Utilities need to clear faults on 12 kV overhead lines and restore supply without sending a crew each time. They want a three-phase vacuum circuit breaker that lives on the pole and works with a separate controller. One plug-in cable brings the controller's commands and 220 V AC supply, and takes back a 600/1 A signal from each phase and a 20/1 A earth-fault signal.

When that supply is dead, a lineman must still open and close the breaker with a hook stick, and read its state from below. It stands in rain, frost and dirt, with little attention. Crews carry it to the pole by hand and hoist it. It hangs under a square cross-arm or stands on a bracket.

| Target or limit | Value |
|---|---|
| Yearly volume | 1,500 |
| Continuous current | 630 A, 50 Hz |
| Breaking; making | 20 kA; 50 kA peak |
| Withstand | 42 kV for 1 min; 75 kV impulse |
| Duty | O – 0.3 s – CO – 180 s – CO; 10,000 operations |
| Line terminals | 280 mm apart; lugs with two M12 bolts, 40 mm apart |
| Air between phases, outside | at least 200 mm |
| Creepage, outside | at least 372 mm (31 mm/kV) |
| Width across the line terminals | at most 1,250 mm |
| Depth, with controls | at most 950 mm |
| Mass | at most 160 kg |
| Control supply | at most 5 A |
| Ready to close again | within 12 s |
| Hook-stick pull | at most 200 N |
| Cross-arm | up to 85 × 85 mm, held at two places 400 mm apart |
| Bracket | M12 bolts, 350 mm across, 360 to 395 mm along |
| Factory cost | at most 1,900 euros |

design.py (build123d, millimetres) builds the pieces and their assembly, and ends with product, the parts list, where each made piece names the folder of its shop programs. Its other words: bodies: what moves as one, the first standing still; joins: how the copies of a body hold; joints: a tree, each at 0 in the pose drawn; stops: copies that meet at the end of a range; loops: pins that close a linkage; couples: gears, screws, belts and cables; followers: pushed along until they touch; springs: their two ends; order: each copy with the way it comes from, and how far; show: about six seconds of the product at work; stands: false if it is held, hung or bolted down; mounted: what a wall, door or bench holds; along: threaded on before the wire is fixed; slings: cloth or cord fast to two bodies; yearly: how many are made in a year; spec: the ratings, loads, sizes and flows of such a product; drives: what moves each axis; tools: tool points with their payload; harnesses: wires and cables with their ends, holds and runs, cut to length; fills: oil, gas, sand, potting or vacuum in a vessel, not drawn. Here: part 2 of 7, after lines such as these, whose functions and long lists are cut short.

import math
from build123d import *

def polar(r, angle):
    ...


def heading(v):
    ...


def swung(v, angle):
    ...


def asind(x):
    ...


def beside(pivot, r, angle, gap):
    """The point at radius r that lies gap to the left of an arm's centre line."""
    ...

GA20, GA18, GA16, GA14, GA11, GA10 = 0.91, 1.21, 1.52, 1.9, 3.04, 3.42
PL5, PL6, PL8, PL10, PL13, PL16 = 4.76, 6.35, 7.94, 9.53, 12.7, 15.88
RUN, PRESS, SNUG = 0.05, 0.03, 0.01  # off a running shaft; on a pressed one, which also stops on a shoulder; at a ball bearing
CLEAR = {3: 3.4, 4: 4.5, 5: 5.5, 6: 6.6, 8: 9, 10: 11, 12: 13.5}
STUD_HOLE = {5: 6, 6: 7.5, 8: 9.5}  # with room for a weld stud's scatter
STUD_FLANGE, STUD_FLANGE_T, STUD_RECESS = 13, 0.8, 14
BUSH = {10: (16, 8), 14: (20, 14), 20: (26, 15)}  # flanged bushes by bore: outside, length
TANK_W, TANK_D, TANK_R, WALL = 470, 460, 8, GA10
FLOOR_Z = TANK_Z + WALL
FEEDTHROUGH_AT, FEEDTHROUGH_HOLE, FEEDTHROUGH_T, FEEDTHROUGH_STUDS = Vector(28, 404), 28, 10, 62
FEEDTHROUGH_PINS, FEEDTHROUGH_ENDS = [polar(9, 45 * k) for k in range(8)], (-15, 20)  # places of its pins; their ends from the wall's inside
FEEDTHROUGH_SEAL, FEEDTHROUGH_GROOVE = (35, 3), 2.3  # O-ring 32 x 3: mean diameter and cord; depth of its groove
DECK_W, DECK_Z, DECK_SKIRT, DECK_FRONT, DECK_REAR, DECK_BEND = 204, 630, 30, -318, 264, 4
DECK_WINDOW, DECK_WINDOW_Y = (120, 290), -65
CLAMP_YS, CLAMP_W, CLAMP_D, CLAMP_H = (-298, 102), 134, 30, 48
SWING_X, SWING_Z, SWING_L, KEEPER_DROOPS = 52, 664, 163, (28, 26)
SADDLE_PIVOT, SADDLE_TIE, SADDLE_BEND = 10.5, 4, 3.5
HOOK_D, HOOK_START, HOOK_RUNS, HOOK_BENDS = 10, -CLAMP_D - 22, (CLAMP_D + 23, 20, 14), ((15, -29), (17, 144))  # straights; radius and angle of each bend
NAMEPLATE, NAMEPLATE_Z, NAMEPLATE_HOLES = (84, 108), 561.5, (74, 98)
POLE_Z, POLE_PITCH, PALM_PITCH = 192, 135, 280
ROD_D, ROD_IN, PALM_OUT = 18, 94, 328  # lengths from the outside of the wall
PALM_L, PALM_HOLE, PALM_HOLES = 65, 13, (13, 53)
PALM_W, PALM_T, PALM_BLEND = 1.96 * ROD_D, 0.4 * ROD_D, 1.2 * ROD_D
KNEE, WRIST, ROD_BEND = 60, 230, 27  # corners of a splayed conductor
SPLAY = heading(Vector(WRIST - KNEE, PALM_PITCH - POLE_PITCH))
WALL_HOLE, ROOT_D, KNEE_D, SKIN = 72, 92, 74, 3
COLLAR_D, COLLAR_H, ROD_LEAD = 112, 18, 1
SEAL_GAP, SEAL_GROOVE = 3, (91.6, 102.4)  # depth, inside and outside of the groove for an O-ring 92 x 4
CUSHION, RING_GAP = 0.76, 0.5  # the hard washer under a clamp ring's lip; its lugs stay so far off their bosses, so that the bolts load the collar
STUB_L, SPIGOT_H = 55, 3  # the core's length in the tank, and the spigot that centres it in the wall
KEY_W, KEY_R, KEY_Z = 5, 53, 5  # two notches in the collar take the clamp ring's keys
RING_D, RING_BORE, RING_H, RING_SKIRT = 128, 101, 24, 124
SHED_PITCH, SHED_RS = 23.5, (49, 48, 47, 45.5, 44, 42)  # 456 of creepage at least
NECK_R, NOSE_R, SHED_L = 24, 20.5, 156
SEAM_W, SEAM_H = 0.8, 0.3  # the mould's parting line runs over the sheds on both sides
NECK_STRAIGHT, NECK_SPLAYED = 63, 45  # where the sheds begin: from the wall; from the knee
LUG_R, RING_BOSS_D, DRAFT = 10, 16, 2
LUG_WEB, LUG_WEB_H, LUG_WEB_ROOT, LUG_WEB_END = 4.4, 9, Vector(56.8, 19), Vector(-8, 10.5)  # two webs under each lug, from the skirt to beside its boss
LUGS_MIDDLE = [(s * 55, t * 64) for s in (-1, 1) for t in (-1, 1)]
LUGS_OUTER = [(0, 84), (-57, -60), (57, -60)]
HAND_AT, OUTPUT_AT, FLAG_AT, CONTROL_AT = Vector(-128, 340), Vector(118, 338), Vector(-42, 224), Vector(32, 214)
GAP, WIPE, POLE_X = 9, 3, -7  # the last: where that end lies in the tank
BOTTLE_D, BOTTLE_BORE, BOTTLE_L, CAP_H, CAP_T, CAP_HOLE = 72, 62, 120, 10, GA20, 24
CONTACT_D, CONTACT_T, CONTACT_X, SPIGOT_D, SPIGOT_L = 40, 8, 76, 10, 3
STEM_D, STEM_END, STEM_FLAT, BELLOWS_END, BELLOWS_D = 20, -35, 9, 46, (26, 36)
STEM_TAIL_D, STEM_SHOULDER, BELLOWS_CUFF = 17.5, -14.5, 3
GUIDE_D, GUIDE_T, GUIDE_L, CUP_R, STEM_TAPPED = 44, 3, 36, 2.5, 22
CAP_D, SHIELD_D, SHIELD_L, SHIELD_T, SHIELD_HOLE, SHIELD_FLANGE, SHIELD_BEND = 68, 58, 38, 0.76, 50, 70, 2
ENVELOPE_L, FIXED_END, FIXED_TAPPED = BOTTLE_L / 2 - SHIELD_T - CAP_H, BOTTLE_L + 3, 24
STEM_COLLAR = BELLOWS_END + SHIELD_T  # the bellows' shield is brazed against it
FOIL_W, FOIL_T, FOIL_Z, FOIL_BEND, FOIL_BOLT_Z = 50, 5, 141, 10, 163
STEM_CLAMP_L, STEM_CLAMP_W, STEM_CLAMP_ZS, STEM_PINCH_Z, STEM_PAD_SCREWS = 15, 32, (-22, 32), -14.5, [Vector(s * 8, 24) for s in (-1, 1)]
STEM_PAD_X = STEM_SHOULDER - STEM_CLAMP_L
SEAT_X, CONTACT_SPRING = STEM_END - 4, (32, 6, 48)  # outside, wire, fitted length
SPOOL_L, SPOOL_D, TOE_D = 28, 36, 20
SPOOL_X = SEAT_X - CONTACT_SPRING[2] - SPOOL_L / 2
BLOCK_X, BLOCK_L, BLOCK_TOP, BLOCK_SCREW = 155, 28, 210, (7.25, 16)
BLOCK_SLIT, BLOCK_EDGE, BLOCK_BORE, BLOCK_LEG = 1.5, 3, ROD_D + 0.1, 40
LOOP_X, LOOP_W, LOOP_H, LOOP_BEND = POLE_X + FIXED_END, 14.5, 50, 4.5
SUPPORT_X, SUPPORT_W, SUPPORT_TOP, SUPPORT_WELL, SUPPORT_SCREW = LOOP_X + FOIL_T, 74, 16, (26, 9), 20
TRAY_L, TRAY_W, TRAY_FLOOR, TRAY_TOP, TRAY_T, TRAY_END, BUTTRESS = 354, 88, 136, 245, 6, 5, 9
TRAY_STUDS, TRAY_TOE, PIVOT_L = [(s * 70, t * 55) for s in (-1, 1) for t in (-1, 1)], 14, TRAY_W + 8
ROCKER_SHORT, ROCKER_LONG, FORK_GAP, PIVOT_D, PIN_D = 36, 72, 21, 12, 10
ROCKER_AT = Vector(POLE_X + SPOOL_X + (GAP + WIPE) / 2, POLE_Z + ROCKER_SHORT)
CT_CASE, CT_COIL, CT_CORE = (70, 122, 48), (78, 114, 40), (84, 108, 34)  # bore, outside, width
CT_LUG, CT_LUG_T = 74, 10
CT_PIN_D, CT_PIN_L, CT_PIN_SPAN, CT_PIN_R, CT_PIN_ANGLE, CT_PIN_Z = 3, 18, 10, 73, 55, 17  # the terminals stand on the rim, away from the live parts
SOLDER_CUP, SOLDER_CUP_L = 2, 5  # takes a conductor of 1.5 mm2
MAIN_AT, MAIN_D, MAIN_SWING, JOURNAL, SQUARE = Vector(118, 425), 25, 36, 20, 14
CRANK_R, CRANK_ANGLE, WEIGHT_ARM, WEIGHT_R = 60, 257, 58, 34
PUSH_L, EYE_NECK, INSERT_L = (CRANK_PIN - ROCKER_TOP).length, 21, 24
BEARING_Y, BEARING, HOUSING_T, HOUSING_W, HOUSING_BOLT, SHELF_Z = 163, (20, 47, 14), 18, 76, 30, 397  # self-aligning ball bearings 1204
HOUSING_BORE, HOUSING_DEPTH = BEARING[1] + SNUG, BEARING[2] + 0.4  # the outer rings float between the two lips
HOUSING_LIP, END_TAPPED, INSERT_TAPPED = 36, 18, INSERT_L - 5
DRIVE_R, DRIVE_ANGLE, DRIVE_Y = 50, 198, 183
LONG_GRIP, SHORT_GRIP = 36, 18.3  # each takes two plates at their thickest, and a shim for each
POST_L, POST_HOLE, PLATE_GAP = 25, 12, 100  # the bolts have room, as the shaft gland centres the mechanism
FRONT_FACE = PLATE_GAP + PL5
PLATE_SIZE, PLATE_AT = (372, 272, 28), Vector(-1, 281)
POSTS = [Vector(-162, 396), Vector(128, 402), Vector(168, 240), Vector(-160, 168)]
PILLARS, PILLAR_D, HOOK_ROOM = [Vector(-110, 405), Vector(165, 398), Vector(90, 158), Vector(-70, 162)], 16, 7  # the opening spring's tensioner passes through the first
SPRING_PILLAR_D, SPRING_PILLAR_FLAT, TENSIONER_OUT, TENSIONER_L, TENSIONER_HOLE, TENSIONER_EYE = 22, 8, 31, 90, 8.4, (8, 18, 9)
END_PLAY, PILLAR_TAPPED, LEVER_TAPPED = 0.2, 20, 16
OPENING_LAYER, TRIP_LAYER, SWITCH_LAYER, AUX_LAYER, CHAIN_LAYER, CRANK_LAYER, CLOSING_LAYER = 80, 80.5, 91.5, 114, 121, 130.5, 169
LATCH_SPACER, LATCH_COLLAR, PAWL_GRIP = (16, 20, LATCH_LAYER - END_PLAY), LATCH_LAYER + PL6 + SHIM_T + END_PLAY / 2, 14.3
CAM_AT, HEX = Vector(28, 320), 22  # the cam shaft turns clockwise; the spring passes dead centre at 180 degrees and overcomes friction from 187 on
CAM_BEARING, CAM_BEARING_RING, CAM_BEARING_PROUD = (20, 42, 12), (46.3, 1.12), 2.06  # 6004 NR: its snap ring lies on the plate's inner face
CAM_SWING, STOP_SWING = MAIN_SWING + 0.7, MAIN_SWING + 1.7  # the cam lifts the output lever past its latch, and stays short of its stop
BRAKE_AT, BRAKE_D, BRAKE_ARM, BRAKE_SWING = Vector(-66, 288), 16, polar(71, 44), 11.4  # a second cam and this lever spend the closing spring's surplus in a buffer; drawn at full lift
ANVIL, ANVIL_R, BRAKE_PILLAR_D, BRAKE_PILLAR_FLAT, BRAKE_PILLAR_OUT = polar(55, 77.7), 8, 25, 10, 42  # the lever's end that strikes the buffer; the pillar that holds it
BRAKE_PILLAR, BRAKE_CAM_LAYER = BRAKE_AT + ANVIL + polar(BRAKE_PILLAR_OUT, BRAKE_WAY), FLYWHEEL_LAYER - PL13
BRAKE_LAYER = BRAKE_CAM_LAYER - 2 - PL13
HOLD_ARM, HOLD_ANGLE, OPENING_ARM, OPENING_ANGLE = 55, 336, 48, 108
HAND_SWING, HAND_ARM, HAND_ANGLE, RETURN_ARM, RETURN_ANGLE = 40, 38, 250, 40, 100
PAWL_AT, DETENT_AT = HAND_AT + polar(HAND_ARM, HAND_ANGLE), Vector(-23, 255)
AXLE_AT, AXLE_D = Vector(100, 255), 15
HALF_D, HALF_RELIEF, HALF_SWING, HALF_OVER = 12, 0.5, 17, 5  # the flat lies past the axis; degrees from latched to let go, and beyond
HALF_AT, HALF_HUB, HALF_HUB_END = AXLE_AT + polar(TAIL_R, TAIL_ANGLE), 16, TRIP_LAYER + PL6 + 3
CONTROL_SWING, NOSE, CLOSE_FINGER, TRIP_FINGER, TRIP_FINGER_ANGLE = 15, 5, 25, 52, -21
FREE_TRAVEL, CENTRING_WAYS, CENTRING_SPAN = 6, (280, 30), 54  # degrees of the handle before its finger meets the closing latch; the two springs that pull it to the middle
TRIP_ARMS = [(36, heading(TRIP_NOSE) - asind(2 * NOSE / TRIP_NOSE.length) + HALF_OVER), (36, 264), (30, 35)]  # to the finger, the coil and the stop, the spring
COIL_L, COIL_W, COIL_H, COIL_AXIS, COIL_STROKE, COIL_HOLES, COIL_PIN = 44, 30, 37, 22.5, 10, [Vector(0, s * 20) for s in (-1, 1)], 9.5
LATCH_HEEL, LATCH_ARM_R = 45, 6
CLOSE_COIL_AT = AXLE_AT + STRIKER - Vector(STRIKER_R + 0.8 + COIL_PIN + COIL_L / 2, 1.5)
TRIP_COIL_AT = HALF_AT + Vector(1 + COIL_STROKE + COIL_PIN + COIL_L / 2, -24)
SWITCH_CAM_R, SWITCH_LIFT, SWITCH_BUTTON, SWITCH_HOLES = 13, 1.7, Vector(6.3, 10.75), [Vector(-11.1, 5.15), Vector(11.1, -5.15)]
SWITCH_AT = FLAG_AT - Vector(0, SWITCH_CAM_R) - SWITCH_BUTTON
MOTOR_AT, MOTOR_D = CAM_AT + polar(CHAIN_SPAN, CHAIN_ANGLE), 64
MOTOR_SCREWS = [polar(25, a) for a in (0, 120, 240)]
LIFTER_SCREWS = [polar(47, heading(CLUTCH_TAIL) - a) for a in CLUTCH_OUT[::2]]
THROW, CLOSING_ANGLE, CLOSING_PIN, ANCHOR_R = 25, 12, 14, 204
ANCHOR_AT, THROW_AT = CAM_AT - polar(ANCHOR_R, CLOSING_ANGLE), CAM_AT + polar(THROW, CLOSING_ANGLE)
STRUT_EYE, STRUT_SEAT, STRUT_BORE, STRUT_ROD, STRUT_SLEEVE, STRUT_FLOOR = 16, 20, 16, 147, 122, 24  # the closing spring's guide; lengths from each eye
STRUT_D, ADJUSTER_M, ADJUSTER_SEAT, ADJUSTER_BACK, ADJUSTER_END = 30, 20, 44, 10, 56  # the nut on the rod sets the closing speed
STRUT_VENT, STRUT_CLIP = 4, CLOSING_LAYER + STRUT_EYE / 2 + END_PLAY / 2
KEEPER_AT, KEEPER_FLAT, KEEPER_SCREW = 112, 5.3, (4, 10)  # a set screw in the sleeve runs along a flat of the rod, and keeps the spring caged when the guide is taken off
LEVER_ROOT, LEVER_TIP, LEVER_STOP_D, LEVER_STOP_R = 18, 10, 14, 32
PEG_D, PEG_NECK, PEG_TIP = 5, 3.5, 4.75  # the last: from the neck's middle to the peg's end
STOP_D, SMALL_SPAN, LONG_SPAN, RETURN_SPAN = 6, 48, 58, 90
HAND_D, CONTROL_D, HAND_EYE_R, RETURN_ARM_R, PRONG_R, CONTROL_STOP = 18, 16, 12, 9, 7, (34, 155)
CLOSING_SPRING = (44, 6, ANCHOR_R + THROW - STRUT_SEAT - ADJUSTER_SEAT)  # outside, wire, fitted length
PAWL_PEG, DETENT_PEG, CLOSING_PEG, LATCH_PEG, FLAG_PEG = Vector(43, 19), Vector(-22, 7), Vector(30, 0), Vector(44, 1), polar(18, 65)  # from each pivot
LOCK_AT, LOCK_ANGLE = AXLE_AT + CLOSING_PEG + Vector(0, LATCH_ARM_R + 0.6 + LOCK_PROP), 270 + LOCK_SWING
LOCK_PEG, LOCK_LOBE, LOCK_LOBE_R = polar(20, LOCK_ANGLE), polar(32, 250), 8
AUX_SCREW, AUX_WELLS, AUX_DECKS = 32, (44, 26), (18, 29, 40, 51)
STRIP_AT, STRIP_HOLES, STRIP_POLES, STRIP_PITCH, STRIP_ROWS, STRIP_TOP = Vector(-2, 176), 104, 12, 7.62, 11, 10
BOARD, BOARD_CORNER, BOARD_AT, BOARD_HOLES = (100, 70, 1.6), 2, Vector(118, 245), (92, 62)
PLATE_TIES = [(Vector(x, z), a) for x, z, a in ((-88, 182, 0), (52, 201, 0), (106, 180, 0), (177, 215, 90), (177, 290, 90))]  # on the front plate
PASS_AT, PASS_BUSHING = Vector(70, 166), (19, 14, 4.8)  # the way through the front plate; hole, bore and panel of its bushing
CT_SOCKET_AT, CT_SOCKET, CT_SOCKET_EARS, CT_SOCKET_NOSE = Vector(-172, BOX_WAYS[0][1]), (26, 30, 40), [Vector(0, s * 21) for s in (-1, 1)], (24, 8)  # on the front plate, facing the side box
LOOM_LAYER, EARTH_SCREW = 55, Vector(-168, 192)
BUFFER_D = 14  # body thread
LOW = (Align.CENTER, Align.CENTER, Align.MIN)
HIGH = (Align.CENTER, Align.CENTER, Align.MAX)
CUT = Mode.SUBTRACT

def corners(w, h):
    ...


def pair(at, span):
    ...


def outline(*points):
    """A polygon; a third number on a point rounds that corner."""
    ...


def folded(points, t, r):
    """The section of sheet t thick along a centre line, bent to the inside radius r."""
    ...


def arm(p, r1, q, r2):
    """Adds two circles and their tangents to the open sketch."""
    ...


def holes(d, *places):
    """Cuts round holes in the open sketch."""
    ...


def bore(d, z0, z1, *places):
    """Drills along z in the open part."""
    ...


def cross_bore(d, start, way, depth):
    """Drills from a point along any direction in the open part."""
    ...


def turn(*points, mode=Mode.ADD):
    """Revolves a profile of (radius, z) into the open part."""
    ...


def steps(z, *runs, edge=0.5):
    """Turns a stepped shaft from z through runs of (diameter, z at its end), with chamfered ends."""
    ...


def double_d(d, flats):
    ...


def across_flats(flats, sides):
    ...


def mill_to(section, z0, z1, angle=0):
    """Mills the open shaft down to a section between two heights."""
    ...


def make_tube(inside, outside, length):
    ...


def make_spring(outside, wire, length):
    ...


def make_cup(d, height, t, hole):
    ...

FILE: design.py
def make_hanger_deck():
    x, z = DECK_W / 2 - GA10 / 2, -GA10 / 2
    with BuildPart() as deck:
        extrude(Plane.XZ.offset(-DECK_REAR) * folded([(-x, -DECK_SKIRT), (-x, z), (x, z), (x, -DECK_SKIRT)], GA10, DECK_BEND), DECK_REAR - DECK_FRONT)
        with BuildSketch():
            with Locations((0, DECK_WINDOW_Y)):
                RectangleRounded(*DECK_WINDOW, 10)
        extrude(amount=-GA10, mode=CUT)
    return deck.part


def make_clamp_saddle():
    y, z = CLAMP_D / 2 - GA10 / 2, GA10 / 2
    with BuildPart() as saddle:
        extrude(Plane.YZ * folded([(-y, CLAMP_H), (-y, z), (y, z), (y, CLAMP_H)], GA10, SADDLE_BEND), CLAMP_W / 2, both=True)
        fillet(saddle.edges().filter_by(Axis.Y).group_by(Axis.Z)[-1], 10)
        for s in (-1, 1):
            cross_bore(SADDLE_PIVOT, (s * SWING_X, -CLAMP_D / 2, SWING_Z - DECK_Z), (0, 1, 0), CLAMP_D)
            for z in (14, CLAMP_H - 7):
                cross_bore(SADDLE_TIE, (s * 32, -CLAMP_D / 2, z), (0, 1, 0), CLAMP_D)
    return saddle.part


def make_lifting_hook():
    """Its shank, threaded M10, is the swing bolt's pivot; x = 0 at the saddle's face."""
    with BuildPart() as hook:
        with BuildLine() as path:
            shank = Line((HOOK_START, 0), (HOOK_START + HOOK_RUNS[0], 0))
            neck = JernArc(shank @ 1, shank % 1, *HOOK_BENDS[0])
            back = Line(neck @ 1, neck @ 1 + (neck % 1) * HOOK_RUNS[1])
            bow = JernArc(back @ 1, back % 1, *HOOK_BENDS[1])
            Line(bow @ 1, bow @ 1 + (bow % 1) * HOOK_RUNS[2])
        with BuildSketch(Plane(shank @ 0, z_dir=shank % 0)):
            Circle(HOOK_D / 2)
        sweep(path=path.wire())
    return hook.part


def make_swing_bolt():
    """An eye bolt M12: the eye's axis is z, the shank runs along x."""
    with BuildPart() as bolt:
        turn((5.15, -11), (8, -11), (8, -7), (12, -7, 3), (12, 7, 3), (8, 7), (8, 11), (5.15, 11))
        with Locations(Plane.YZ.offset(8)):
            Cylinder(6, SWING_L - 8, align=LOW)
        chamfer(bolt.edges().sort_by(Axis.X)[-1], 1)
    return bolt.part


def make_clamp_keeper():
    """Lies over a cross-arm of up to 85 x 85. The second bolt swings into its fork, and the bent prongs keep the nut from sliding out."""
    mid, kink = PL6 / 2, 2 * SWING_X + 14
    with BuildPart() as keeper:
        extrude(Plane.XZ * folded([(-24, mid), (kink, mid), Vector(kink, mid) + polar(20, 25)], PL6, 8), 25, both=True)
        with BuildSketch():
            Circle(CLEAR[12] / 2)
            arm((2 * SWING_X, 0), 7, (kink + 30, 0), 7)
        extrude(amount=3 * PL6, mode=CUT)
    return keeper.part


def make_nameplate():
    with BuildPart() as plate:
        with BuildSketch():
            RectangleRounded(*NAMEPLATE, 2)
            holes(3.2, *corners(*NAMEPLATE_HOLES))
        extrude(amount=0.61)
    return plate.part


# ---- Bushings: z runs outward from the tank wall, a splayed one leans toward +x


def shed_plane(splayed):
    """Where the row of sheds begins."""
    return Pos(0, 0, KNEE) * Rot(0, SPLAY, 0) * Pos(0, 0, NECK_SPLAYED) if splayed else Pos(0, 0, NECK_STRAIGHT)


def conductor_rod(splayed):
    aside, end = (PALM_PITCH - POLE_PITCH) * splayed, PALM_OUT - PALM_L - PALM_BLEND
    with BuildPart() as rod:
        with BuildLine(Plane.XZ) as path:
            if splayed:
                FilletPolyline((0, -ROD_IN), (0, KNEE), (aside, WRIST), (aside, end), radius=ROD_BEND)
            else:
                Line((0, -ROD_IN), (0, end))
        with BuildSketch(Plane.XY.offset(-ROD_IN)):
            Circle(ROD_D / 2)
        sweep(path=path.wire())
    return rod.part


def make_conductor(splayed):
    """Copper rod, its end forged to a palm with two holes for M12 lugs."""
    aside, heel = (PALM_PITCH - POLE_PITCH) * splayed, PALM_OUT - PALM_L
    with BuildPart() as conductor:
        add(conductor_rod(splayed))
        chamfer(conductor.edges().sort_by(Axis.Z)[0], ROD_LEAD)
        with BuildSketch(Plane((aside, 0, heel - PALM_BLEND))):
            RectangleRounded(ROD_D - 0.2, ROD_D - 0.2, ROD_D / 2 - 0.3)
        with BuildSketch(Plane((aside, 0, heel))) as palm:
            RectangleRounded(PALM_W, PALM_T, 1)
        loft(ruled=True)
        extrude(palm.sketch, PALM_L)
        for z in PALM_HOLES:
            cross_bore(PALM_HOLE, (aside, -PALM_T, PALM_OUT - z), (0, 1, 0), 2 * PALM_T)
    return conductor.part


def make_straight_conductor():
    return make_conductor(False)


def make_splayed_conductor():
    return make_conductor(True)


def bushing_root(inset, splayed):
    """From the collar to the first shed, inset under the skin's outside."""
    with BuildPart() as root:
        if splayed:
            for at, d in ((Pos(0, 0, COLLAR_H), ROOT_D), (Pos(5, 0, KNEE - 2) * Rot(0, SPLAY / 2, 0), KNEE_D), (shed_plane(True), 2 * NECK_R)):
                with BuildSketch(Plane(at)):
                    Circle(d / 2 - inset)
            loft()
        else:
            r, neck, shoulder = ROOT_D / 2 - inset, NECK_R - inset, NECK_STRAIGHT - 1 - inset
            turn((0, COLLAR_H), (r, COLLAR_H), (r - 2, shoulder - 2, 7 - inset), (neck, shoulder), (neck, NECK_STRAIGHT), (0, NECK_STRAIGHT))
    return root.part


def core_outside(splayed):
    with BuildPart() as core:
        add(bushing_root(SKIN, splayed))
        with Locations(shed_plane(splayed)):
            Cone(NECK_R - SKIN, NOSE_R - SKIN, SHED_L - SKIN, align=LOW)
    return core.part


def keyways(play):
    """The two notches in a collar's rim, less some play."""
    with BuildSketch() as sketch:
        with GridLocations(0, 2 * KEY_R + 6, 1, 2):
            RectangleRounded(KEY_W - 2 * play, 6 - 2 * play, 1)
    return sketch.sketch


def make_collar_cushion():
    """Hard aramid paper that beds a clamp ring's lip on the epoxy, and passes on the bolts' whole force"""
    with BuildPart() as cushion:
        with BuildSketch():
            Circle(COLLAR_D / 2 - 0.5)
            holes(RING_BORE - 2)
            Rectangle(COLLAR_D, 2 * KEY_R, mode=Mode.INTERSECT)  # flats, which pass the ring's keys
        extrude(amount=CUSHION)
    return cushion.part


def make_bushing_core(splayed):
    """Epoxy round the conductor: a ribbed stub in the tank, a spigot in the wall, a keyed collar with the O-ring's groove, and the body under the skin"""
    ribs = [p for z in range(2 - STUB_L, -12, 9) for p in ((28, z), (32, z + 2), (32, z + 4.5), (28, z + 6.5))]
    (inner, outer), rim, step, ledge = [d / 2 for d in SEAL_GROOVE], COLLAR_D / 2, RING_BORE / 2 - 1.5, COLLAR_H - CUSHION
    spigot = WALL_HOLE / 2 - 0.3
    with BuildPart() as core:
        turn((0, -STUB_L), (28, -STUB_L), *ribs, (32, -8), (32, -SPIGOT_H), (spigot, -SPIGOT_H, 0.8), (spigot, 0), (inner, 0), (inner, SEAL_GAP), (outer, SEAL_GAP), (outer, 0),
             (rim, 0, 1), (rim, ledge, 0.5), (step, ledge), (step - CUSHION, COLLAR_H), (0, COLLAR_H))
        extrude(Plane.XY.offset(KEY_Z) * keyways(0), COLLAR_H, mode=CUT)
        add(core_outside(splayed))
        add(conductor_rod(splayed), mode=CUT)
    return core.part


def make_straight_core():
    return make_bushing_core(False)


def make_splayed_core():
    return make_bushing_core(True)


def make_bushing_skin(splayed):
    profile = []
    for k, r in enumerate(SHED_RS):
        z = 7 + k * SHED_PITCH
        neck = NECK_R + (NOSE_R - NECK_R) * z / SHED_L
        profile += [(neck, z - 2, 2.5), (r, z - 1.1, 1), (r, z + 1.1, 1), (neck, z + 6.5, 3.5)]
    section = [(0, 0), (NECK_R, 0), *profile, (NOSE_R, SHED_L, 4), (0, SHED_L)]
    with BuildSketch() as seam:
        offset(outline(*section), SEAM_H)
        add(outline((ROD_D, 1), (ROOT_D, 1), (ROOT_D, SHED_L - 5), (ROD_D, SHED_L - 5)), mode=Mode.INTERSECT)
    with BuildPart() as sheds:
        turn(*section)
        for side in (0, 180):
            extrude(Plane.XZ.rotated((0, 0, side)) * seam.sketch, SEAM_W / 2, both=True)
    with BuildPart() as skin:
        add(bushing_root(0, splayed))
        add(shed_plane(splayed) * sheds.part)
        add(core_outside(splayed), mode=CUT)
        with Locations(shed_plane(splayed)):
            Cylinder(ROD_D / 2, SHED_L, align=LOW, mode=CUT)
    return skin.part


def make_straight_sheds():
    return make_bushing_skin(False)


def make_splayed_sheds():
    return make_bushing_skin(True)


def make_clamp_ring(lugs, root):
    """Die-cast, parted under the lugs. Its lip presses the bushing's collar on the wall, and two keys hold it from turning; its webbed lugs taper from the radius root."""
    lean = math.tan(math.radians(DRAFT))
    skirt, lip, seat, outside = COLLAR_H - 2, RING_H - COLLAR_H, COLLAR_D / 2 + 0.5, RING_SKIRT / 2
    with BuildPart() as ring:
        with BuildSketch(Plane.XY.offset(COLLAR_H)) as plan:
            Circle(RING_D / 2)
            for lug in lugs:
                arm(Vector(lug).normalized() * (RING_D / 2 - root - 1), root, lug, LUG_R)
            fillet(plan.vertices().filter_by(lambda v: abs(Vector(v).length - RING_D / 2) < 0.01 < abs(v.Y)), 12)
        extrude(amount=lip, taper=DRAFT)
        fillet(ring.edges().group_by(Axis.Z)[-1], 1.5)
        split(bisect_by=Plane(ring_gate(lugs), z_dir=(0, -1, -lean / 2)))
        turn((seat, COLLAR_H + 1), (seat - 3, COLLAR_H), (seat, COLLAR_H, 1), (seat + skirt * lean, 2), (outside - skirt * lean, 2), (outside, COLLAR_H, 1.5), (outside + 1.8, COLLAR_H))
        with BuildSketch(Plane.XY.offset(COLLAR_H)) as webs:
            for lug in map(Vector, lugs):
                for s in (-1, 1):
                    start, end = [swung((p.X, s * p.Y), heading(lug)) for p in (LUG_WEB_ROOT, LUG_WEB_END)]
                    arm(start, LUG_WEB / 2, lug + end, LUG_WEB / 2)
        extrude(amount=-LUG_WEB_H, taper=DRAFT)
        fillet(ring.edges(Select.LAST).filter_by(lambda edge: webs.sketch.distance_to(edge @ 0.5) < 0.001), 0.6)
        extrude(Plane.XY.offset(COLLAR_H) * keyways(0.1), KEY_Z + 1 - COLLAR_H, taper=1)
        turn((0, COLLAR_H), (RING_BORE / 2, COLLAR_H), (RING_BORE / 2 + lip * lean, RING_H), (0, RING_H), mode=CUT)
        with Locations(*[(*lug, COLLAR_H) for lug in lugs]):
            Cone(CLEAR[8] / 2, CLEAR[8] / 2 + lip * lean, lip, align=LOW, mode=CUT)
    return ring.part


def ring_gate(lugs):
    """The flat on a top lug where the gate is trimmed off."""
    x, y = max(lugs, key=lambda lug: lug[1])
    return Vector(x, y + LUG_R - 1, COLLAR_H)


def make_three_lug_ring():
    return make_clamp_ring(LUGS_OUTER, 54)


def make_four_lug_ring():
    return make_clamp_ring(LUGS_MIDDLE, 34)


# ---- Current transformers


def make_ct_ring(size, span):
    """A ring of rectangular section; with a span it runs round all three phases."""
    inside, outside, width = size
    with BuildPart() as ring:
        with BuildSketch(Plane.XY.offset((CT_CASE[2] - width) / 2)):
            for d, mode in ((outside, Mode.ADD), (inside, CUT)):
                if span:
                    SlotCenterToCenter(span, d, mode=mode)
                else:
                    Circle(d / 2, mode=mode)
        extrude(amount=width)
    return ring.part


def make_phase_ct_core():
    return make_ct_ring(CT_CORE, 0)


def make_earth_fault_ct_core():
    return make_ct_ring(CT_CORE, 2 * POLE_PITCH)


def ct_pins(span, r):
    """The places of the two terminals at a radius, their z outward."""
    middle = Pos(span / 2, 0, CT_PIN_Z) * Rot(0, 0, CT_PIN_ANGLE) * Plane.YZ.offset(r).location
    return [middle * Pos(p) for p in pair(Vector(), CT_PIN_SPAN)]


def make_ct_winding(span):
    with BuildPart() as winding:
        add(make_ct_ring(CT_COIL, span))
        add(make_ct_ring(CT_CORE, span), mode=CUT)
        with Locations(*ct_pins(span, CT_CORE[1] / 2 - 1)):
            Cylinder(CT_PIN_D / 2, 2 * CT_PIN_L, align=LOW, mode=CUT)
    return winding.part


def make_phase_ct_winding():
    return make_ct_winding(0)


def make_earth_fault_ct_winding():
    return make_ct_winding(2 * POLE_PITCH)


def ct_lugs(span):
    return corners(span / 2, 2 * CT_LUG) if span else [Vector(0, -CT_LUG), Vector(0, CT_LUG)]


def make_ct_case(span):
    with BuildPart() as case:
        add(make_ct_ring(CT_CASE, span))
        with BuildSketch():
            for lug in ct_lugs(span):
                arm((lug.X, lug.Y * 0.72), 15, lug, 10)
            holes(STUD_HOLE[6], *ct_lugs(span))
        extrude(amount=CT_LUG_T)
        fillet(case.edges().group_by(Axis.Z)[-1], 3)
        add(make_ct_ring(CT_COIL, span), mode=CUT)
        bore(STUD_RECESS, 0, 1, *ct_lugs(span))
        with Locations(*ct_pins(span, CT_CORE[1] / 2 - 1)):
            Cylinder(CT_PIN_D / 2, 2 * CT_PIN_L, align=LOW, mode=CUT)
    return case.part


def make_phase_ct_case():
    return make_ct_case(0)


def make_earth_fault_ct_case():
    return make_ct_case(2 * POLE_PITCH)


def make_solder_pin():
    with BuildPart() as pin:
        steps(0, (CT_PIN_D - RUN, CT_PIN_L), edge=0.2)
        bore(SOLDER_CUP, CT_PIN_L - SOLDER_CUP_L, CT_PIN_L)
    return pin.part


def make_feedthrough_pin():
    """The resin shrinks into its two grooves and seals there; a solder cup at each end stands well clear of it."""
    grooves = [run for z in (-1, 3) for run in ((CT_PIN_D, z), (CT_PIN_D - 0.8, z + 2))]
    with BuildPart() as pin:
        steps(FEEDTHROUGH_ENDS[0], *grooves, (CT_PIN_D, FEEDTHROUGH_ENDS[1]), edge=0.2)
        for end, way in zip(FEEDTHROUGH_ENDS, (1, -1)):
            bore(SOLDER_CUP, end, end + way * SOLDER_CUP_L)
    return pin.part


def make_feedthrough():
    """Takes the transformers' wires out of the gas. It lies on the wall's inside, z = 0, so that the pressure helps its O-ring."""
    with BuildPart() as body:
        with BuildSketch():
            for stud in pair(Vector(), FEEDTHROUGH_STUDS):
                arm((0, 0), 23, stud, 10)
            holes(STUD_HOLE[6], *pair(Vector(), FEEDTHROUGH_STUDS))
        extrude(amount=FEEDTHROUGH_T)
        Cylinder(FEEDTHROUGH_HOLE / 2 - 0.25, WALL + 2.6, align=HIGH)
        add(make_tube(FEEDTHROUGH_SEAL[0] - 4, FEEDTHROUGH_SEAL[0] + 4, FEEDTHROUGH_GROOVE), mode=CUT)
        bore(STUD_RECESS, 0, 1, *pair(Vector(), FEEDTHROUGH_STUDS))
        with Locations(*FEEDTHROUGH_PINS):
            add(make_feedthrough_pin(), mode=CUT)
    return body.part


# ---- Vacuum interrupter, about z from its moving end


def make_envelope():
    """One of the two like halves; the arc shields' flanges are brazed between their ground ends."""
    r, inner = BOTTLE_D / 2, BOTTLE_BORE / 2
    ribs = [p for z in range(8, 45, 8) for p in ((r, z), (r - 1.2, z + 1.5), (r - 1.2, z + 3), (r, z + 4.5))]
    with BuildPart() as envelope:
        turn((inner, 0), (r, 0), *ribs, (r, ENVELOPE_L), (inner, ENVELOPE_L))
    return envelope.part


def make_end_cap():
    """Its thin, soft rim gives as it shrinks against the ceramic after the braze."""
    return make_cup(CAP_D, CAP_H, CAP_T, CAP_HOLE)


def make_arc_shield():
    """One of two, flange to flange: between them no ceramic lies in sight of the arc."""
    mid = SHIELD_T / 2
    r, top = SHIELD_D / 2 - mid, SHIELD_L - mid
    with BuildPart() as shield:
        revolve(Plane.XZ * folded([(SHIELD_HOLE / 2, mid), (r, mid), (r, top), (SHIELD_FLANGE / 2, top)], SHIELD_T, SHIELD_BEND), Axis.Z)
    return shield.part


def make_bellows_shield():
    return make_cup(41, 10, SHIELD_T, BELLOWS_D[0])


def make_bellows():
    return make_tube(*BELLOWS_D, BELLOWS_END - CAP_T)


def make_contact():
    """Its face lies on z = 0; four slots drive the arc round the rim."""
    with BuildPart() as contact:
        turn((0, 0), (CONTACT_D / 2, 0, 2), (CONTACT_D / 2, CONTACT_T, 2), (0, CONTACT_T))
        bore(SPIGOT_D, CONTACT_T - SPIGOT_L, CONTACT_T)
        with BuildSketch():
            for a in range(0, 360, 90):
                arm(swung((11.5, 0), a), 1.25, swung((11.5, 20), a), 1.25)
        extrude(amount=CONTACT_T, mode=CUT)
    return contact.part


def make_mirrored_contact():
    """The fixed contact is of the other hand: face to face the petals overlie, and the current loops through the arc."""
    with BuildPart() as contact:
        add(make_contact())
        mirror(about=Plane.XZ, mode=Mode.REPLACE)
    return contact.part


def make_fixed_stem():
    back = CONTACT_X + CONTACT_T
    with BuildPart() as stem:
        steps(back - SPIGOT_L + 0.1, (SPIGOT_D - 0.1, back), (STEM_D, BOTTLE_L - 3), (CAP_HOLE - 0.1, BOTTLE_L), (30, FIXED_END))
        bore(10, FIXED_END - FIXED_TAPPED, FIXED_END)
    return stem.part


def make_moving_stem():
    """From its end: the seat of the stem clamp, the guided length, the spigot for the bellows' cuff and its shield, their collar, the contact's seat."""
    back = CONTACT_X - GAP - CONTACT_T
    with BuildPart() as stem:
        steps(STEM_END, (STEM_TAIL_D - RUN, STEM_SHOULDER), (STEM_D - RUN, BELLOWS_END - BELLOWS_CUFF), (BELLOWS_D[0] - RUN, STEM_COLLAR), (BELLOWS_D[0] + 5, STEM_COLLAR + 3),
              (STEM_D, back), (SPIGOT_D - 0.1, back + SPIGOT_L - 0.1))
        mill_to(double_d(STEM_D + 2, 2 * STEM_FLAT - 0.1), STEM_SHOULDER, GUIDE_L + 3)  # keyed in the guide, so that the bellows isn't twisted
        bore(10, STEM_END, STEM_END + STEM_TAPPED)
    return stem.part


def make_stem_guide():
    """It reaches far into the bellows, and guides the stem over two diameters."""
    r = CAP_HOLE / 2 - RUN
    with BuildPart() as guide:
        turn((0, -GUIDE_T), (GUIDE_D / 2, -GUIDE_T, 0.5), (GUIDE_D / 2, 0), (r, 0), (r - 0.35, GUIDE_L), (0, GUIDE_L))
        extrude(double_d(STEM_D + RUN, 2 * STEM_FLAT), GUIDE_L, both=True, mode=CUT)
    return guide.part


# ---- Pole

SUPPORT_FEET, PINCH_SCREWS = [Vector(SUPPORT_X + PL16 / 2, s * SUPPORT_SCREW) for s in (-1, 1)], pair(Vector(0, BLOCK_SCREW[1]), 2 * BLOCK_SCREW[0])
INSERT_PLACES = [Pos(0, 0, EYE_NECK), Location((0, 0, PUSH_L - EYE_NECK), (180, 0, 0))]


def make_insulating_box():
    """Its origin lies on the pole's axis."""
    floor, top, sole = TRAY_FLOOR - POLE_Z, TRAY_TOP - POLE_Z, FLOOR_Z - POLE_Z
    with BuildPart() as box:
        with BuildSketch(Plane.XY.offset(floor - TRAY_T)):
            RectangleRounded(TRAY_L, TRAY_W, 12)
        extrude(amount=top - floor + TRAY_T)
        with BuildSketch(Plane.XY.offset(floor)):
            RectangleRounded(TRAY_L - 2 * TRAY_END, TRAY_W - 2 * TRAY_T, 12 - TRAY_T)
            with Locations(*[(SUPPORT_X + PL16, s * (TRAY_W / 2 - TRAY_T)) for s in (-1, 1)]):  # buttresses take the contact force from the stem support
                RectangleRounded(TRAY_W, 2 * BUTTRESS, 1.5, align=(Align.MIN, Align.CENTER), mode=CUT)
        extrude(amount=top - floor, mode=CUT)
        fillet(box.edges().group_by(Axis.Z)[-1] + box.edges().group_by(Axis.Z)[0], 2)
        with BuildSketch(Plane.XY.offset(floor - TRAY_T)):  # a keel, and a shroud round the live screw heads
            Rectangle(2 * BLOCK_X, TRAY_T)
            with Locations((SUPPORT_FEET[0].X, 0)):
                SlotCenterToCenter(2 * SUPPORT_SCREW, 27, rotation=90)
                SlotCenterToCenter(2 * SUPPORT_SCREW, 19, rotation=90, mode=CUT)
        extrude(amount=-15)
        with BuildSketch(Plane.XZ):  # bosses for the rocker's pivot
            with Locations((ROCKER_AT.X, ROCKER_SHORT)):
                Circle(PIVOT_D)
        extrude(amount=PIVOT_L / 2, both=True)
        with Locations((ROCKER_AT.X, 0, ROCKER_SHORT)):
            Box(3 * PIVOT_D, TRAY_W - 2 * TRAY_T, 3 * PIVOT_D, mode=CUT)
        with BuildSketch(Plane.YZ.offset(POLE_X + 2)):  # the cradle takes the drawn end cap, and leaves the fired ceramic free
            with Locations((0, floor)):
                Rectangle(TRAY_W - TRAY_T, 40, align=(Align.CENTER, Align.MIN))
            holes(CAP_D + 0.2)
        extrude(amount=CAP_H - 3)
        with BuildSketch(Plane.YZ):  # for the conductors
            arm((0, 0), 13, (0, top), 14)
        extrude(amount=TRAY_L, both=True, mode=CUT)
        half = [(66, sole), (66, sole + TRAY_TOE, 2), (28, sole + TRAY_TOE, 8), (28, floor - TRAY_T)]
        for x in {x for x, _ in TRAY_STUDS}:  # pedestals
            extrude(Plane.YZ.offset(x) * outline(*half, *[(-p[0], *p[1:]) for p in half[::-1]]), 12, both=True)
        bore(STUD_HOLE[8], sole, sole + TRAY_TOE, *TRAY_STUDS)
        bore(STUD_RECESS, sole, sole + 1, *TRAY_STUDS)
        bore(CLEAR[8], floor - TRAY_T, floor, *SUPPORT_FEET)
        cross_bore(PIVOT_D, (ROCKER_AT.X, -PIVOT_L / 2, ROCKER_SHORT), (0, 1, 0), PIVOT_L)
    return box.part

def make_terminal_clamp():
    """A slit copper block that hangs on a bushing's conductor, clear of the box; its origin lies on the bore's axis."""
    floor, top = -BLOCK_LEG, BLOCK_TOP - POLE_Z
    with BuildPart() as block:
        with BuildSketch(Plane.YZ):
            add(outline(*[(*p, BLOCK_EDGE) for p in ((-15, floor), (25, floor), (25, top), (-15, top))]))
            holes(BLOCK_BORE)
            Rectangle(30, BLOCK_SLIT, align=(Align.MIN, Align.CENTER), mode=CUT)
        extrude(amount=BLOCK_L / 2, both=True)
        bore(CLEAR[6], 0, top, *PINCH_SCREWS)
        bore(6, -18, 0, *PINCH_SCREWS)
        cross_bore(8, (BLOCK_L / 2, 0, FOIL_BOLT_Z - POLE_Z), (-1, 0, 0), 20)
    return block.part


def make_stem_clamp():
    """A slit copper block that takes the current off the moving stem's side; the flexible link is bolted to its face, x = 0."""
    (low, top), side = STEM_CLAMP_ZS, STEM_CLAMP_W / 2
    with BuildPart() as block:
        with BuildSketch(Plane.YZ):
            with Locations((0, (low + top) / 2)):
                RectangleRounded(STEM_CLAMP_W, top - low, 1)
            holes(STEM_TAIL_D)
            holes(6, *STEM_PAD_SCREWS)
            Rectangle(BLOCK_SLIT, -low, align=(Align.CENTER, Align.MAX), mode=CUT)
        extrude(amount=STEM_CLAMP_L)
        for d, depth in ((CLEAR[6], side), (6, STEM_CLAMP_W)):
            cross_bore(d, (STEM_CLAMP_L / 2, side, STEM_PINCH_Z), (0, -1, 0), depth)
    return block.part


def make_flexible_link():
    """Fifty loose copper foils, welded solid only at the two pads; its origin lies on the pole's axis."""
    fixed, moving, low, bolt = BLOCK_L / 2 - BLOCK_X + FOIL_T / 2, POLE_X + STEM_PAD_X - FOIL_T / 2, FOIL_Z - POLE_Z, FOIL_BOLT_Z - POLE_Z
    with BuildPart() as link:
        extrude(Plane.XZ * folded([(fixed, bolt + 9), (fixed, low), (moving, low), (moving, STEM_CLAMP_ZS[1])], FOIL_T, FOIL_BEND), FOIL_W / 2, both=True)
        fillet(link.edges().filter_by(Axis.X).group_by(Axis.Z)[-1], 8)
        cross_bore(CLEAR[8], (fixed - FOIL_T, 0, bolt), (1, 0, 0), 2 * FOIL_T)
        for d, at in [(STEM_TAIL_D + 1, Vector())] + [(CLEAR[6], at) for at in STEM_PAD_SCREWS]:
            cross_bore(d, (moving - FOIL_T, at.X, at.Y), (1, 0, 0), 2 * FOIL_T)
    return link.part


def make_flexible_loop():
    """A like pack of foils from the fixed stem's end to the top of its terminal clamp; its origin lies on the pole's axis."""
    up, pad = LOOP_X + FOIL_T / 2, BLOCK_TOP - POLE_Z + FOIL_T / 2
    with BuildPart() as loop:
        extrude(Plane.XZ * folded([(up, -SUPPORT_TOP), (up, LOOP_H), (up + LOOP_W, LOOP_H), (up + LOOP_W, pad), (BLOCK_X + BLOCK_L / 2, pad)], FOIL_T, LOOP_BEND), FOIL_W / 2, both=True)
        fillet(loop.edges().filter_by(Axis.X).group_by(Axis.Z)[0], 8)
        cross_bore(CLEAR[10], (LOOP_X, 0, 0), (1, 0, 0), FOIL_T)
        bore(CLEAR[6], 0, pad + FOIL_T, *[at + Vector(BLOCK_X, 0) for at in PINCH_SCREWS])
    return loop.part


def make_stem_support():
    """Stands in the insulating box and holds the interrupter by its fixed stem; its origin lies on the pole's axis."""
    floor, back = TRAY_FLOOR - POLE_Z, SUPPORT_X + PL16
    with BuildPart() as support:
        with BuildSketch(Plane((back, 0, floor))):
            RectangleRounded(PL16, SUPPORT_W, 1, align=(Align.MAX, Align.CENTER))
        extrude(amount=SUPPORT_TOP - floor)
        for d, depth in ((CLEAR[10], PL16), SUPPORT_WELL):
            cross_bore(d, (back, 0, 0), (-1, 0, 0), depth)
        bore(8, floor, floor + 18, *SUPPORT_FEET)
    return support.part


def make_spring_stud():
    """Drives the moving stem, and carries the contact spring and the spool; no current passes through it."""
    back = SPOOL_X - SPOOL_L / 2
    with BuildPart() as stud:
        steps(back - 15, (10, back), (PIVOT_D - RUN, SEAT_X - 8), (19, SEAT_X), (34, STEM_END), (7.8, STEM_END + 3.2), (10, STEM_END + 16))
        mill_to(double_d(36, 30), SEAT_X, STEM_END)
    return stud.part


def make_contact_spring():
    return make_spring(*CONTACT_SPRING)


def make_spool():
    end, groove = SPOOL_L / 2, TOE_D / 2 + RUN
    with BuildPart() as spool:
        steps(-end, (SPOOL_D, -groove), (FORK_GAP - 1, groove), (SPOOL_D, end), (19, end + 8))
        bore(PIVOT_D, -end, end + 8)
    return spool.part


def make_rocker_plate():
    with BuildPart() as plate:
        with BuildSketch():
            arm((0, 0), 15, (ROCKER_LONG, 0), 11)
            arm((0, 0), 9, (-ROCKER_SHORT, 0), 5)
            with Locations((-ROCKER_SHORT, 0)):
                Circle(TOE_D / 2)
            holes(18.2)
            holes(PIN_D, (ROCKER_LONG, 0))
        extrude(amount=PL6)
    return plate.part


def make_rocker_hub():
    end = TRAY_W / 2 - TRAY_T - 0.3
    with BuildPart() as hub:
        steps(-end, (18, -FORK_GAP / 2), (22, FORK_GAP / 2), (18, end))
        bore(PIVOT_D, -end, end)
    return hub.part


def make_rocker_pivot():
    return make_dowel(PIVOT_D - RUN, PIVOT_L)


def make_rod_insert():
    with BuildPart() as insert:
        turn((0, 0), (8, 0), (8, 8), (7, 8), (7, 14), (8, 14), (8, INSERT_L, 3), (0, INSERT_L))
        bore(10, 0, INSERT_TAPPED)
    return insert.part


def make_insulating_rod():
    """Its origin is the lower pin."""
    start, end = EYE_NECK + 1, PUSH_L - EYE_NECK - 1
    sheds = [p for k in range(-4, 5) for z in [PUSH_L / 2 + 11 * k] for p in ((13, z - 3), (18, z - 1.5, 1), (18, z + 1.5, 1), (13, z + 3))]
    with BuildPart() as rod:
        turn((0, start), (13, start, 2), *sheds, (13, end, 2), (0, end))
        for at in INSERT_PLACES:
            add(at * make_rod_insert(), mode=CUT)
            with Locations(at):
                Cylinder(6, INSERT_L - 4, align=LOW, mode=CUT)
    return rod.part


def make_rod_eye():
    """Its thread M10 sets the gap and the wipe."""
    with BuildPart() as eye:
        steps(-11, (FORK_GAP - 0.5, 13), (10, EYE_NECK + 14), edge=1)
        cross_bore(PIN_D, (0, -FORK_GAP, 0), (0, 1, 0), 2 * FORK_GAP)
    return eye.part


def clip_end(z):
    """The runs that end a pin from z on, with a groove for an E-clip 8."""
    return (8, z + 1.05), (PIN_D - RUN, z + 2.6)


def make_link_pin(grip):
    with BuildPart() as pin:
        steps(-3, (14, 0), (PIN_D - RUN, grip), *clip_end(grip))
    return pin.part


def make_long_pin():
    return make_link_pin(LONG_GRIP)


def make_short_pin():
    return make_link_pin(SHORT_GRIP)


def make_pawl_pin():
    return make_link_pin(PAWL_GRIP)


# ---- Main shaft


def make_main_shaft():
    end, seat = DRIVE_Y + PL10 - 0.3, BEARING_Y + BEARING[2]
    with BuildPart() as shaft:
        steps(-end, (JOURNAL - 1, -seat), (JOURNAL + SNUG, -BEARING_Y), (MAIN_D, BEARING_Y), (JOURNAL + SNUG, seat), (JOURNAL - 1, end))
        mill_to(across_flats(SQUARE - RUN, 4), DRIVE_Y, end)
        mill_to(across_flats(SQUARE - RUN, 4), -end, -DRIVE_Y)
        for s in (-1, 1):
            bore(6, s * end, s * (end - END_TAPPED))
    return shaft.part


def make_pole_crank():
    """Its counterweight balances the rod, and holds the contacts to about 0.55 m/s closing and 1.1 m/s opening."""
    with BuildPart() as crank:
        with BuildSketch():
            arm((0, 0), 20, (CRANK_R, 0), 11)
            arm((0, 0), 20, (-WEIGHT_ARM, 0), WEIGHT_R)
            holes(MAIN_D + 0.2)
            holes(PIN_D, (CRANK_R, 0))
        extrude(amount=PL6)
    return crank.part


def make_drive_link():
    ends = (0, 0), (MAIN_AT.Y - OUTPUT_AT.Y, 0)
    with BuildPart() as link:
        with BuildSketch():
            arm(ends[0], PIN_D, ends[1], PIN_D)
            holes(PIN_D, *ends)
        extrude(amount=PL6)
    return link.part


def make_square_crank(length, pin, t):
    with BuildPart() as crank:
        with BuildSketch():
            arm((0, 0), 18, (length, 0), pin / 2 + 7)
            Rectangle(SQUARE, SQUARE, mode=CUT)
            holes(pin, (length, 0))
        extrude(amount=t)
    return crank.part


def make_drive_crank():
    return make_square_crank(DRIVE_R, PIN_D, PL10)


def make_bearing_block():
    low = SHELF_Z - MAIN_AT.Y
    with BuildPart() as block:
        Box(HOUSING_W, -2 * low, HOUSING_T, align=LOW)
        bore(HOUSING_BORE, 0, HOUSING_DEPTH)
        bore(HOUSING_LIP, 0, HOUSING_T)
        for s in (-1, 1):
            cross_bore(CLEAR[6], (s * HOUSING_BOLT, low, HOUSING_T / 2), (0, 1, 0), -2 * low)
    return block.part


# ---- Spring mechanism: pieces lie as seen from the front, shafts run along z in layers

BUSHED = [(OUTPUT_AT, 20), (HAND_AT, 14), (FLAG_AT, 10), (CONTROL_AT, 14), (HALF_AT, 10), (BRAKE_AT, 10)]
PRONGS = [polar(CONTROL_STOP[0], CONTROL_STOP[1] + s * (CONTROL_SWING + asind((PRONG_R + LEVER_STOP_D / 2) / CONTROL_STOP[0]))) for s in (1, -1)]
CENTRING = [(CONTROL_AT + at, polar(CENTRING_SPAN, way)) for at, way in zip(PRONGS, CENTRING_WAYS)]
CENTRING_PEGS = [at + way for at, way in CENTRING]
RETURN_PEG = HAND_AT + polar(RETURN_ARM, RETURN_ANGLE)
SPRUNG = {  # body: its peg, and the way from there to the frame's peg
    "hand lever": (RETURN_PEG, polar(RETURN_SPAN, 6)),
    "drive pawl": (PAWL_AT + PAWL_PEG, polar(SMALL_SPAN, 282)),
    "holding pawl": (DETENT_AT + DETENT_PEG, polar(SMALL_SPAN, 95)),
    "closing latch": (AXLE_AT + CLOSING_PEG, polar(SMALL_SPAN, 290)),
    "trip latch": (AXLE_AT + LATCH_PEG, polar(SMALL_SPAN, 80)),
    "interlock": (LOCK_AT + LOCK_PEG, polar(SMALL_SPAN, 180)),
    "charge flag": (FLAG_AT + FLAG_PEG, polar(LONG_SPAN, 175)),
    "half shaft": (HALF_AT + polar(*TRIP_ARMS[2]), polar(LONG_SPAN, 100)),
}
FRONT_SPRUNG = ("charge flag", "half shaft")  # their springs hang on the front plate
LATCH_STOP, HALF_STOP = beside(AXLE_AT, 22, 0, -LATCH_ARM_R - STOP_D / 2), beside(HALF_AT, 20, TRIP_ARMS[2][1] + HALF_SWING, NOSE + STOP_D / 2)


def half_shaft_end():
    """The half shaft's angle when the trip coil has thrown its arm against the pillar, just past the strokes of plunger and finger."""
    (length, angle), reach = TRIP_ARMS[1], PILLARS[2] - HALF_AT
    return heading(reach) % 360 + 90 - asind((reach.length**2 + length**2 - (NOSE + PILLAR_D / 2) ** 2) / (2 * reach.length * length)) - angle


def lever_stop(length, angle, side):
    """Where a stop touches one flank of an arm of the output lever."""
    normal = angle + side * (90 - asind((LEVER_ROOT - LEVER_TIP) / length))
    return OUTPUT_AT + polar(LEVER_ROOT + LEVER_STOP_D / 2, normal) + polar(LEVER_STOP_R, normal - side * 90)


LEVER_STOPS = [
    lever_stop(HOLD_ARM, HOLD_ANGLE, 1), lever_stop(OPENING_ARM, OPENING_ANGLE - STOP_SWING, -1),  # output lever: open, closed
    PAWL_AT + polar(HAND_EYE_R + LEVER_STOP_D / 2, HAND_ANGLE - 90), beside(HAND_AT, LEVER_STOP_R, RETURN_ANGLE + HAND_SWING, RETURN_ARM_R + LEVER_STOP_D / 2),  # hand crank: up, down
    CONTROL_AT + polar(*CONTROL_STOP),  # in the trip finger's fork
]
AUX_SCREWS = [OUTPUT_AT + Vector(0, s * AUX_SCREW) for s in (-1, 1)]
BOARD_POSTS = [BOARD_AT + p for p in corners(*BOARD_HOLES)]


def frame_pegs(rear):
    """Where the small springs hang on a plate."""
    return [at + way for body, (at, way) in SPRUNG.items() if (body in FRONT_SPRUNG) != rear]


def make_mechanism_plate(rear):
    with BuildPart() as plate:
        with BuildSketch(Plane(-PLATE_AT)):
            with Locations(PLATE_AT):
                RectangleRounded(*PLATE_SIZE)
            for at, d in BUSHED:
                holes(BUSH[d][0], at)
            holes(CAM_BEARING[1] - SNUG, CAM_AT)
            holes(CLEAR[8], *PILLARS, BRAKE_PILLAR)
            holes(8, AXLE_AT, *LEVER_STOPS)
            holes(PEG_D, *frame_pegs(rear))
            holes(STOP_D, LATCH_STOP if rear else HALF_STOP)
            holes(4, *[(CLOSE_COIL_AT if rear else TRIP_COIL_AT) + p for p in COIL_HOLES])
            holes(3, TRIP_COIL_AT if rear else CLOSE_COIL_AT)
            with Locations(MOTOR_AT - Vector(MOTOR_D / 2, 0)):  # the motor slides out sideways
                SlotCenterToCenter(MOTOR_D, MOTOR_D if rear else 16, mode=CUT)
            with Locations((PLATE_AT.X - PLATE_SIZE[0] / 2, CT_SOCKET_AT.Y)):  # lets the transformers' wires by
                SlotOverall(38, 26 if rear else 20, mode=CUT)
            if rear:
                holes(POST_HOLE, *POSTS)
                holes(CLEAR[8], ANCHOR_AT)
                holes(8, DETENT_AT, LOCK_AT)
                with Locations(FEEDTHROUGH_AT + Vector(0, 15)):
                    SlotOverall(66, 36, rotation=90, mode=CUT)
            else:
                holes(JOURNAL, ANCHOR_AT)
                holes(PEG_D, *CENTRING_PEGS)
                holes(CLEAR[5], *[MOTOR_AT + p for p in MOTOR_SCREWS])
                holes(PASS_BUSHING[0], PASS_AT)
                holes(4, EARTH_SCREW, *AUX_SCREWS, *pair(STRIP_AT, STRIP_HOLES), *[at for at, _ in PLATE_TIES])
                holes(4, *[CAM_AT + p for p in LIFTER_SCREWS], *[CT_SOCKET_AT + p for p in CT_SOCKET_EARS])
                holes(3, *BOARD_POSTS)
                holes(CLEAR[4], *[SWITCH_AT + p for p in SWITCH_HOLES])  # wide, to set the limit switch
        extrude(amount=PL5)
    return plate.part


def make_rear_plate():
    return make_mechanism_plate(True)


def make_front_plate():
    return make_mechanism_plate(False)


def make_pillar(d=PILLAR_D):
    with BuildPart() as pillar:
        steps(0, (d, PLATE_GAP))
        bore(8, 0, PILLAR_TAPPED)
        bore(8, PLATE_GAP - PILLAR_TAPPED, PLATE_GAP)
    return pillar.part


def make_spring_pillar():
    """The opening spring's tensioner passes through it, and its two nuts bear on the flats."""
    seat = Vector(0, SPRING_PILLAR_FLAT, OPENING_LAYER)
    with BuildPart() as pillar:
        add(make_pillar(SPRING_PILLAR_D))
        mill_to(double_d(SPRING_PILLAR_D + 2, 2 * SPRING_PILLAR_FLAT), OPENING_LAYER - 10, OPENING_LAYER + 10)
        cross_bore(TENSIONER_HOLE, seat, (0, -1, 0), SPRING_PILLAR_D)
    return pillar.part


def make_buffer_pillar():
    """The closing buffer is screwed through it, and locked by a nut on the far flat."""
    middle = BRAKE_LAYER + PL13 / 2
    with BuildPart() as pillar:
        add(make_pillar(BRAKE_PILLAR_D))
        mill_to(double_d(BRAKE_PILLAR_D + 2, 2 * BRAKE_PILLAR_FLAT), middle - 13, middle + 13)
        cross_bore(BUFFER_D, (0, BRAKE_PILLAR_FLAT, middle), (0, -1, 0), BRAKE_PILLAR_D)
    return pillar.part


def make_tensioner():
    """An eye bolt M8: the eye's axis is x, the shank runs along z."""
    inside, outside, t = TENSIONER_EYE
    with BuildPart() as bolt:
        steps(inside / 2 + 1, (8, TENSIONER_L))
        add(Plane.YZ.offset(-t / 2) * make_tube(inside, outside, t))
    return bolt.part


def make_lever_stop():
    """Pressed into the rear plate; the front plate holds its other end."""
    with BuildPart() as stop:
        steps(-PL5, (8 + PRESS, 0), (LEVER_STOP_D, PLATE_GAP), (8 - RUN, FRONT_FACE))
    return stop.part


def strut_journal(d):
    """The runs of a shaft of diameter d that ends in a journal for the closing spring's guide, with a groove for an E-clip 9."""
    return (d, STRUT_CLIP - STRUT_EYE - END_PLAY), (CLOSING_PIN - RUN, STRUT_CLIP), (9, STRUT_CLIP + 1.15), (CLOSING_PIN - RUN, STRUT_CLIP + 4)


def make_spring_anchor():
    with BuildPart() as anchor:
        steps(0, *strut_journal(JOURNAL - RUN))
        bore(8, 0, PILLAR_TAPPED)
    return anchor.part


def strut_end(*runs):
    """Adds an eye of the closing spring's guide to the open part, and runs on from there."""
    steps(-14, (28, STRUT_SEAT - 4), *runs)
    mill_to(double_d(30, STRUT_EYE), -14, STRUT_SEAT - 6)
    cross_bore(CLOSING_PIN, (0, -STRUT_EYE, 0), (0, 1, 0), 2 * STRUT_EYE)


def make_spring_rod():
    with BuildPart() as rod:
        strut_end((ADJUSTER_M, ADJUSTER_END), (STRUT_BORE - 2 * RUN, STRUT_ROD))
        with Locations((0, KEEPER_FLAT, ANCHOR_R - KEEPER_AT)):
            Box(STRUT_BORE, STRUT_BORE, 2 * THROW + KEEPER_SCREW[0] + 1, align=(Align.CENTER, Align.MIN, Align.CENTER), mode=CUT)
    return rod.part


def make_spring_adjuster():
    """The closing spring bears on z = 0."""
    with BuildPart() as nut:
        steps(-ADJUSTER_BACK, (CLOSING_SPRING[0], 0), (STRUT_D, 8))
        mill_to(double_d(CLOSING_SPRING[0] + 2, 36), -ADJUSTER_BACK, -4)
        bore(ADJUSTER_M, -ADJUSTER_BACK, ADJUSTER_BACK)
    return nut.part
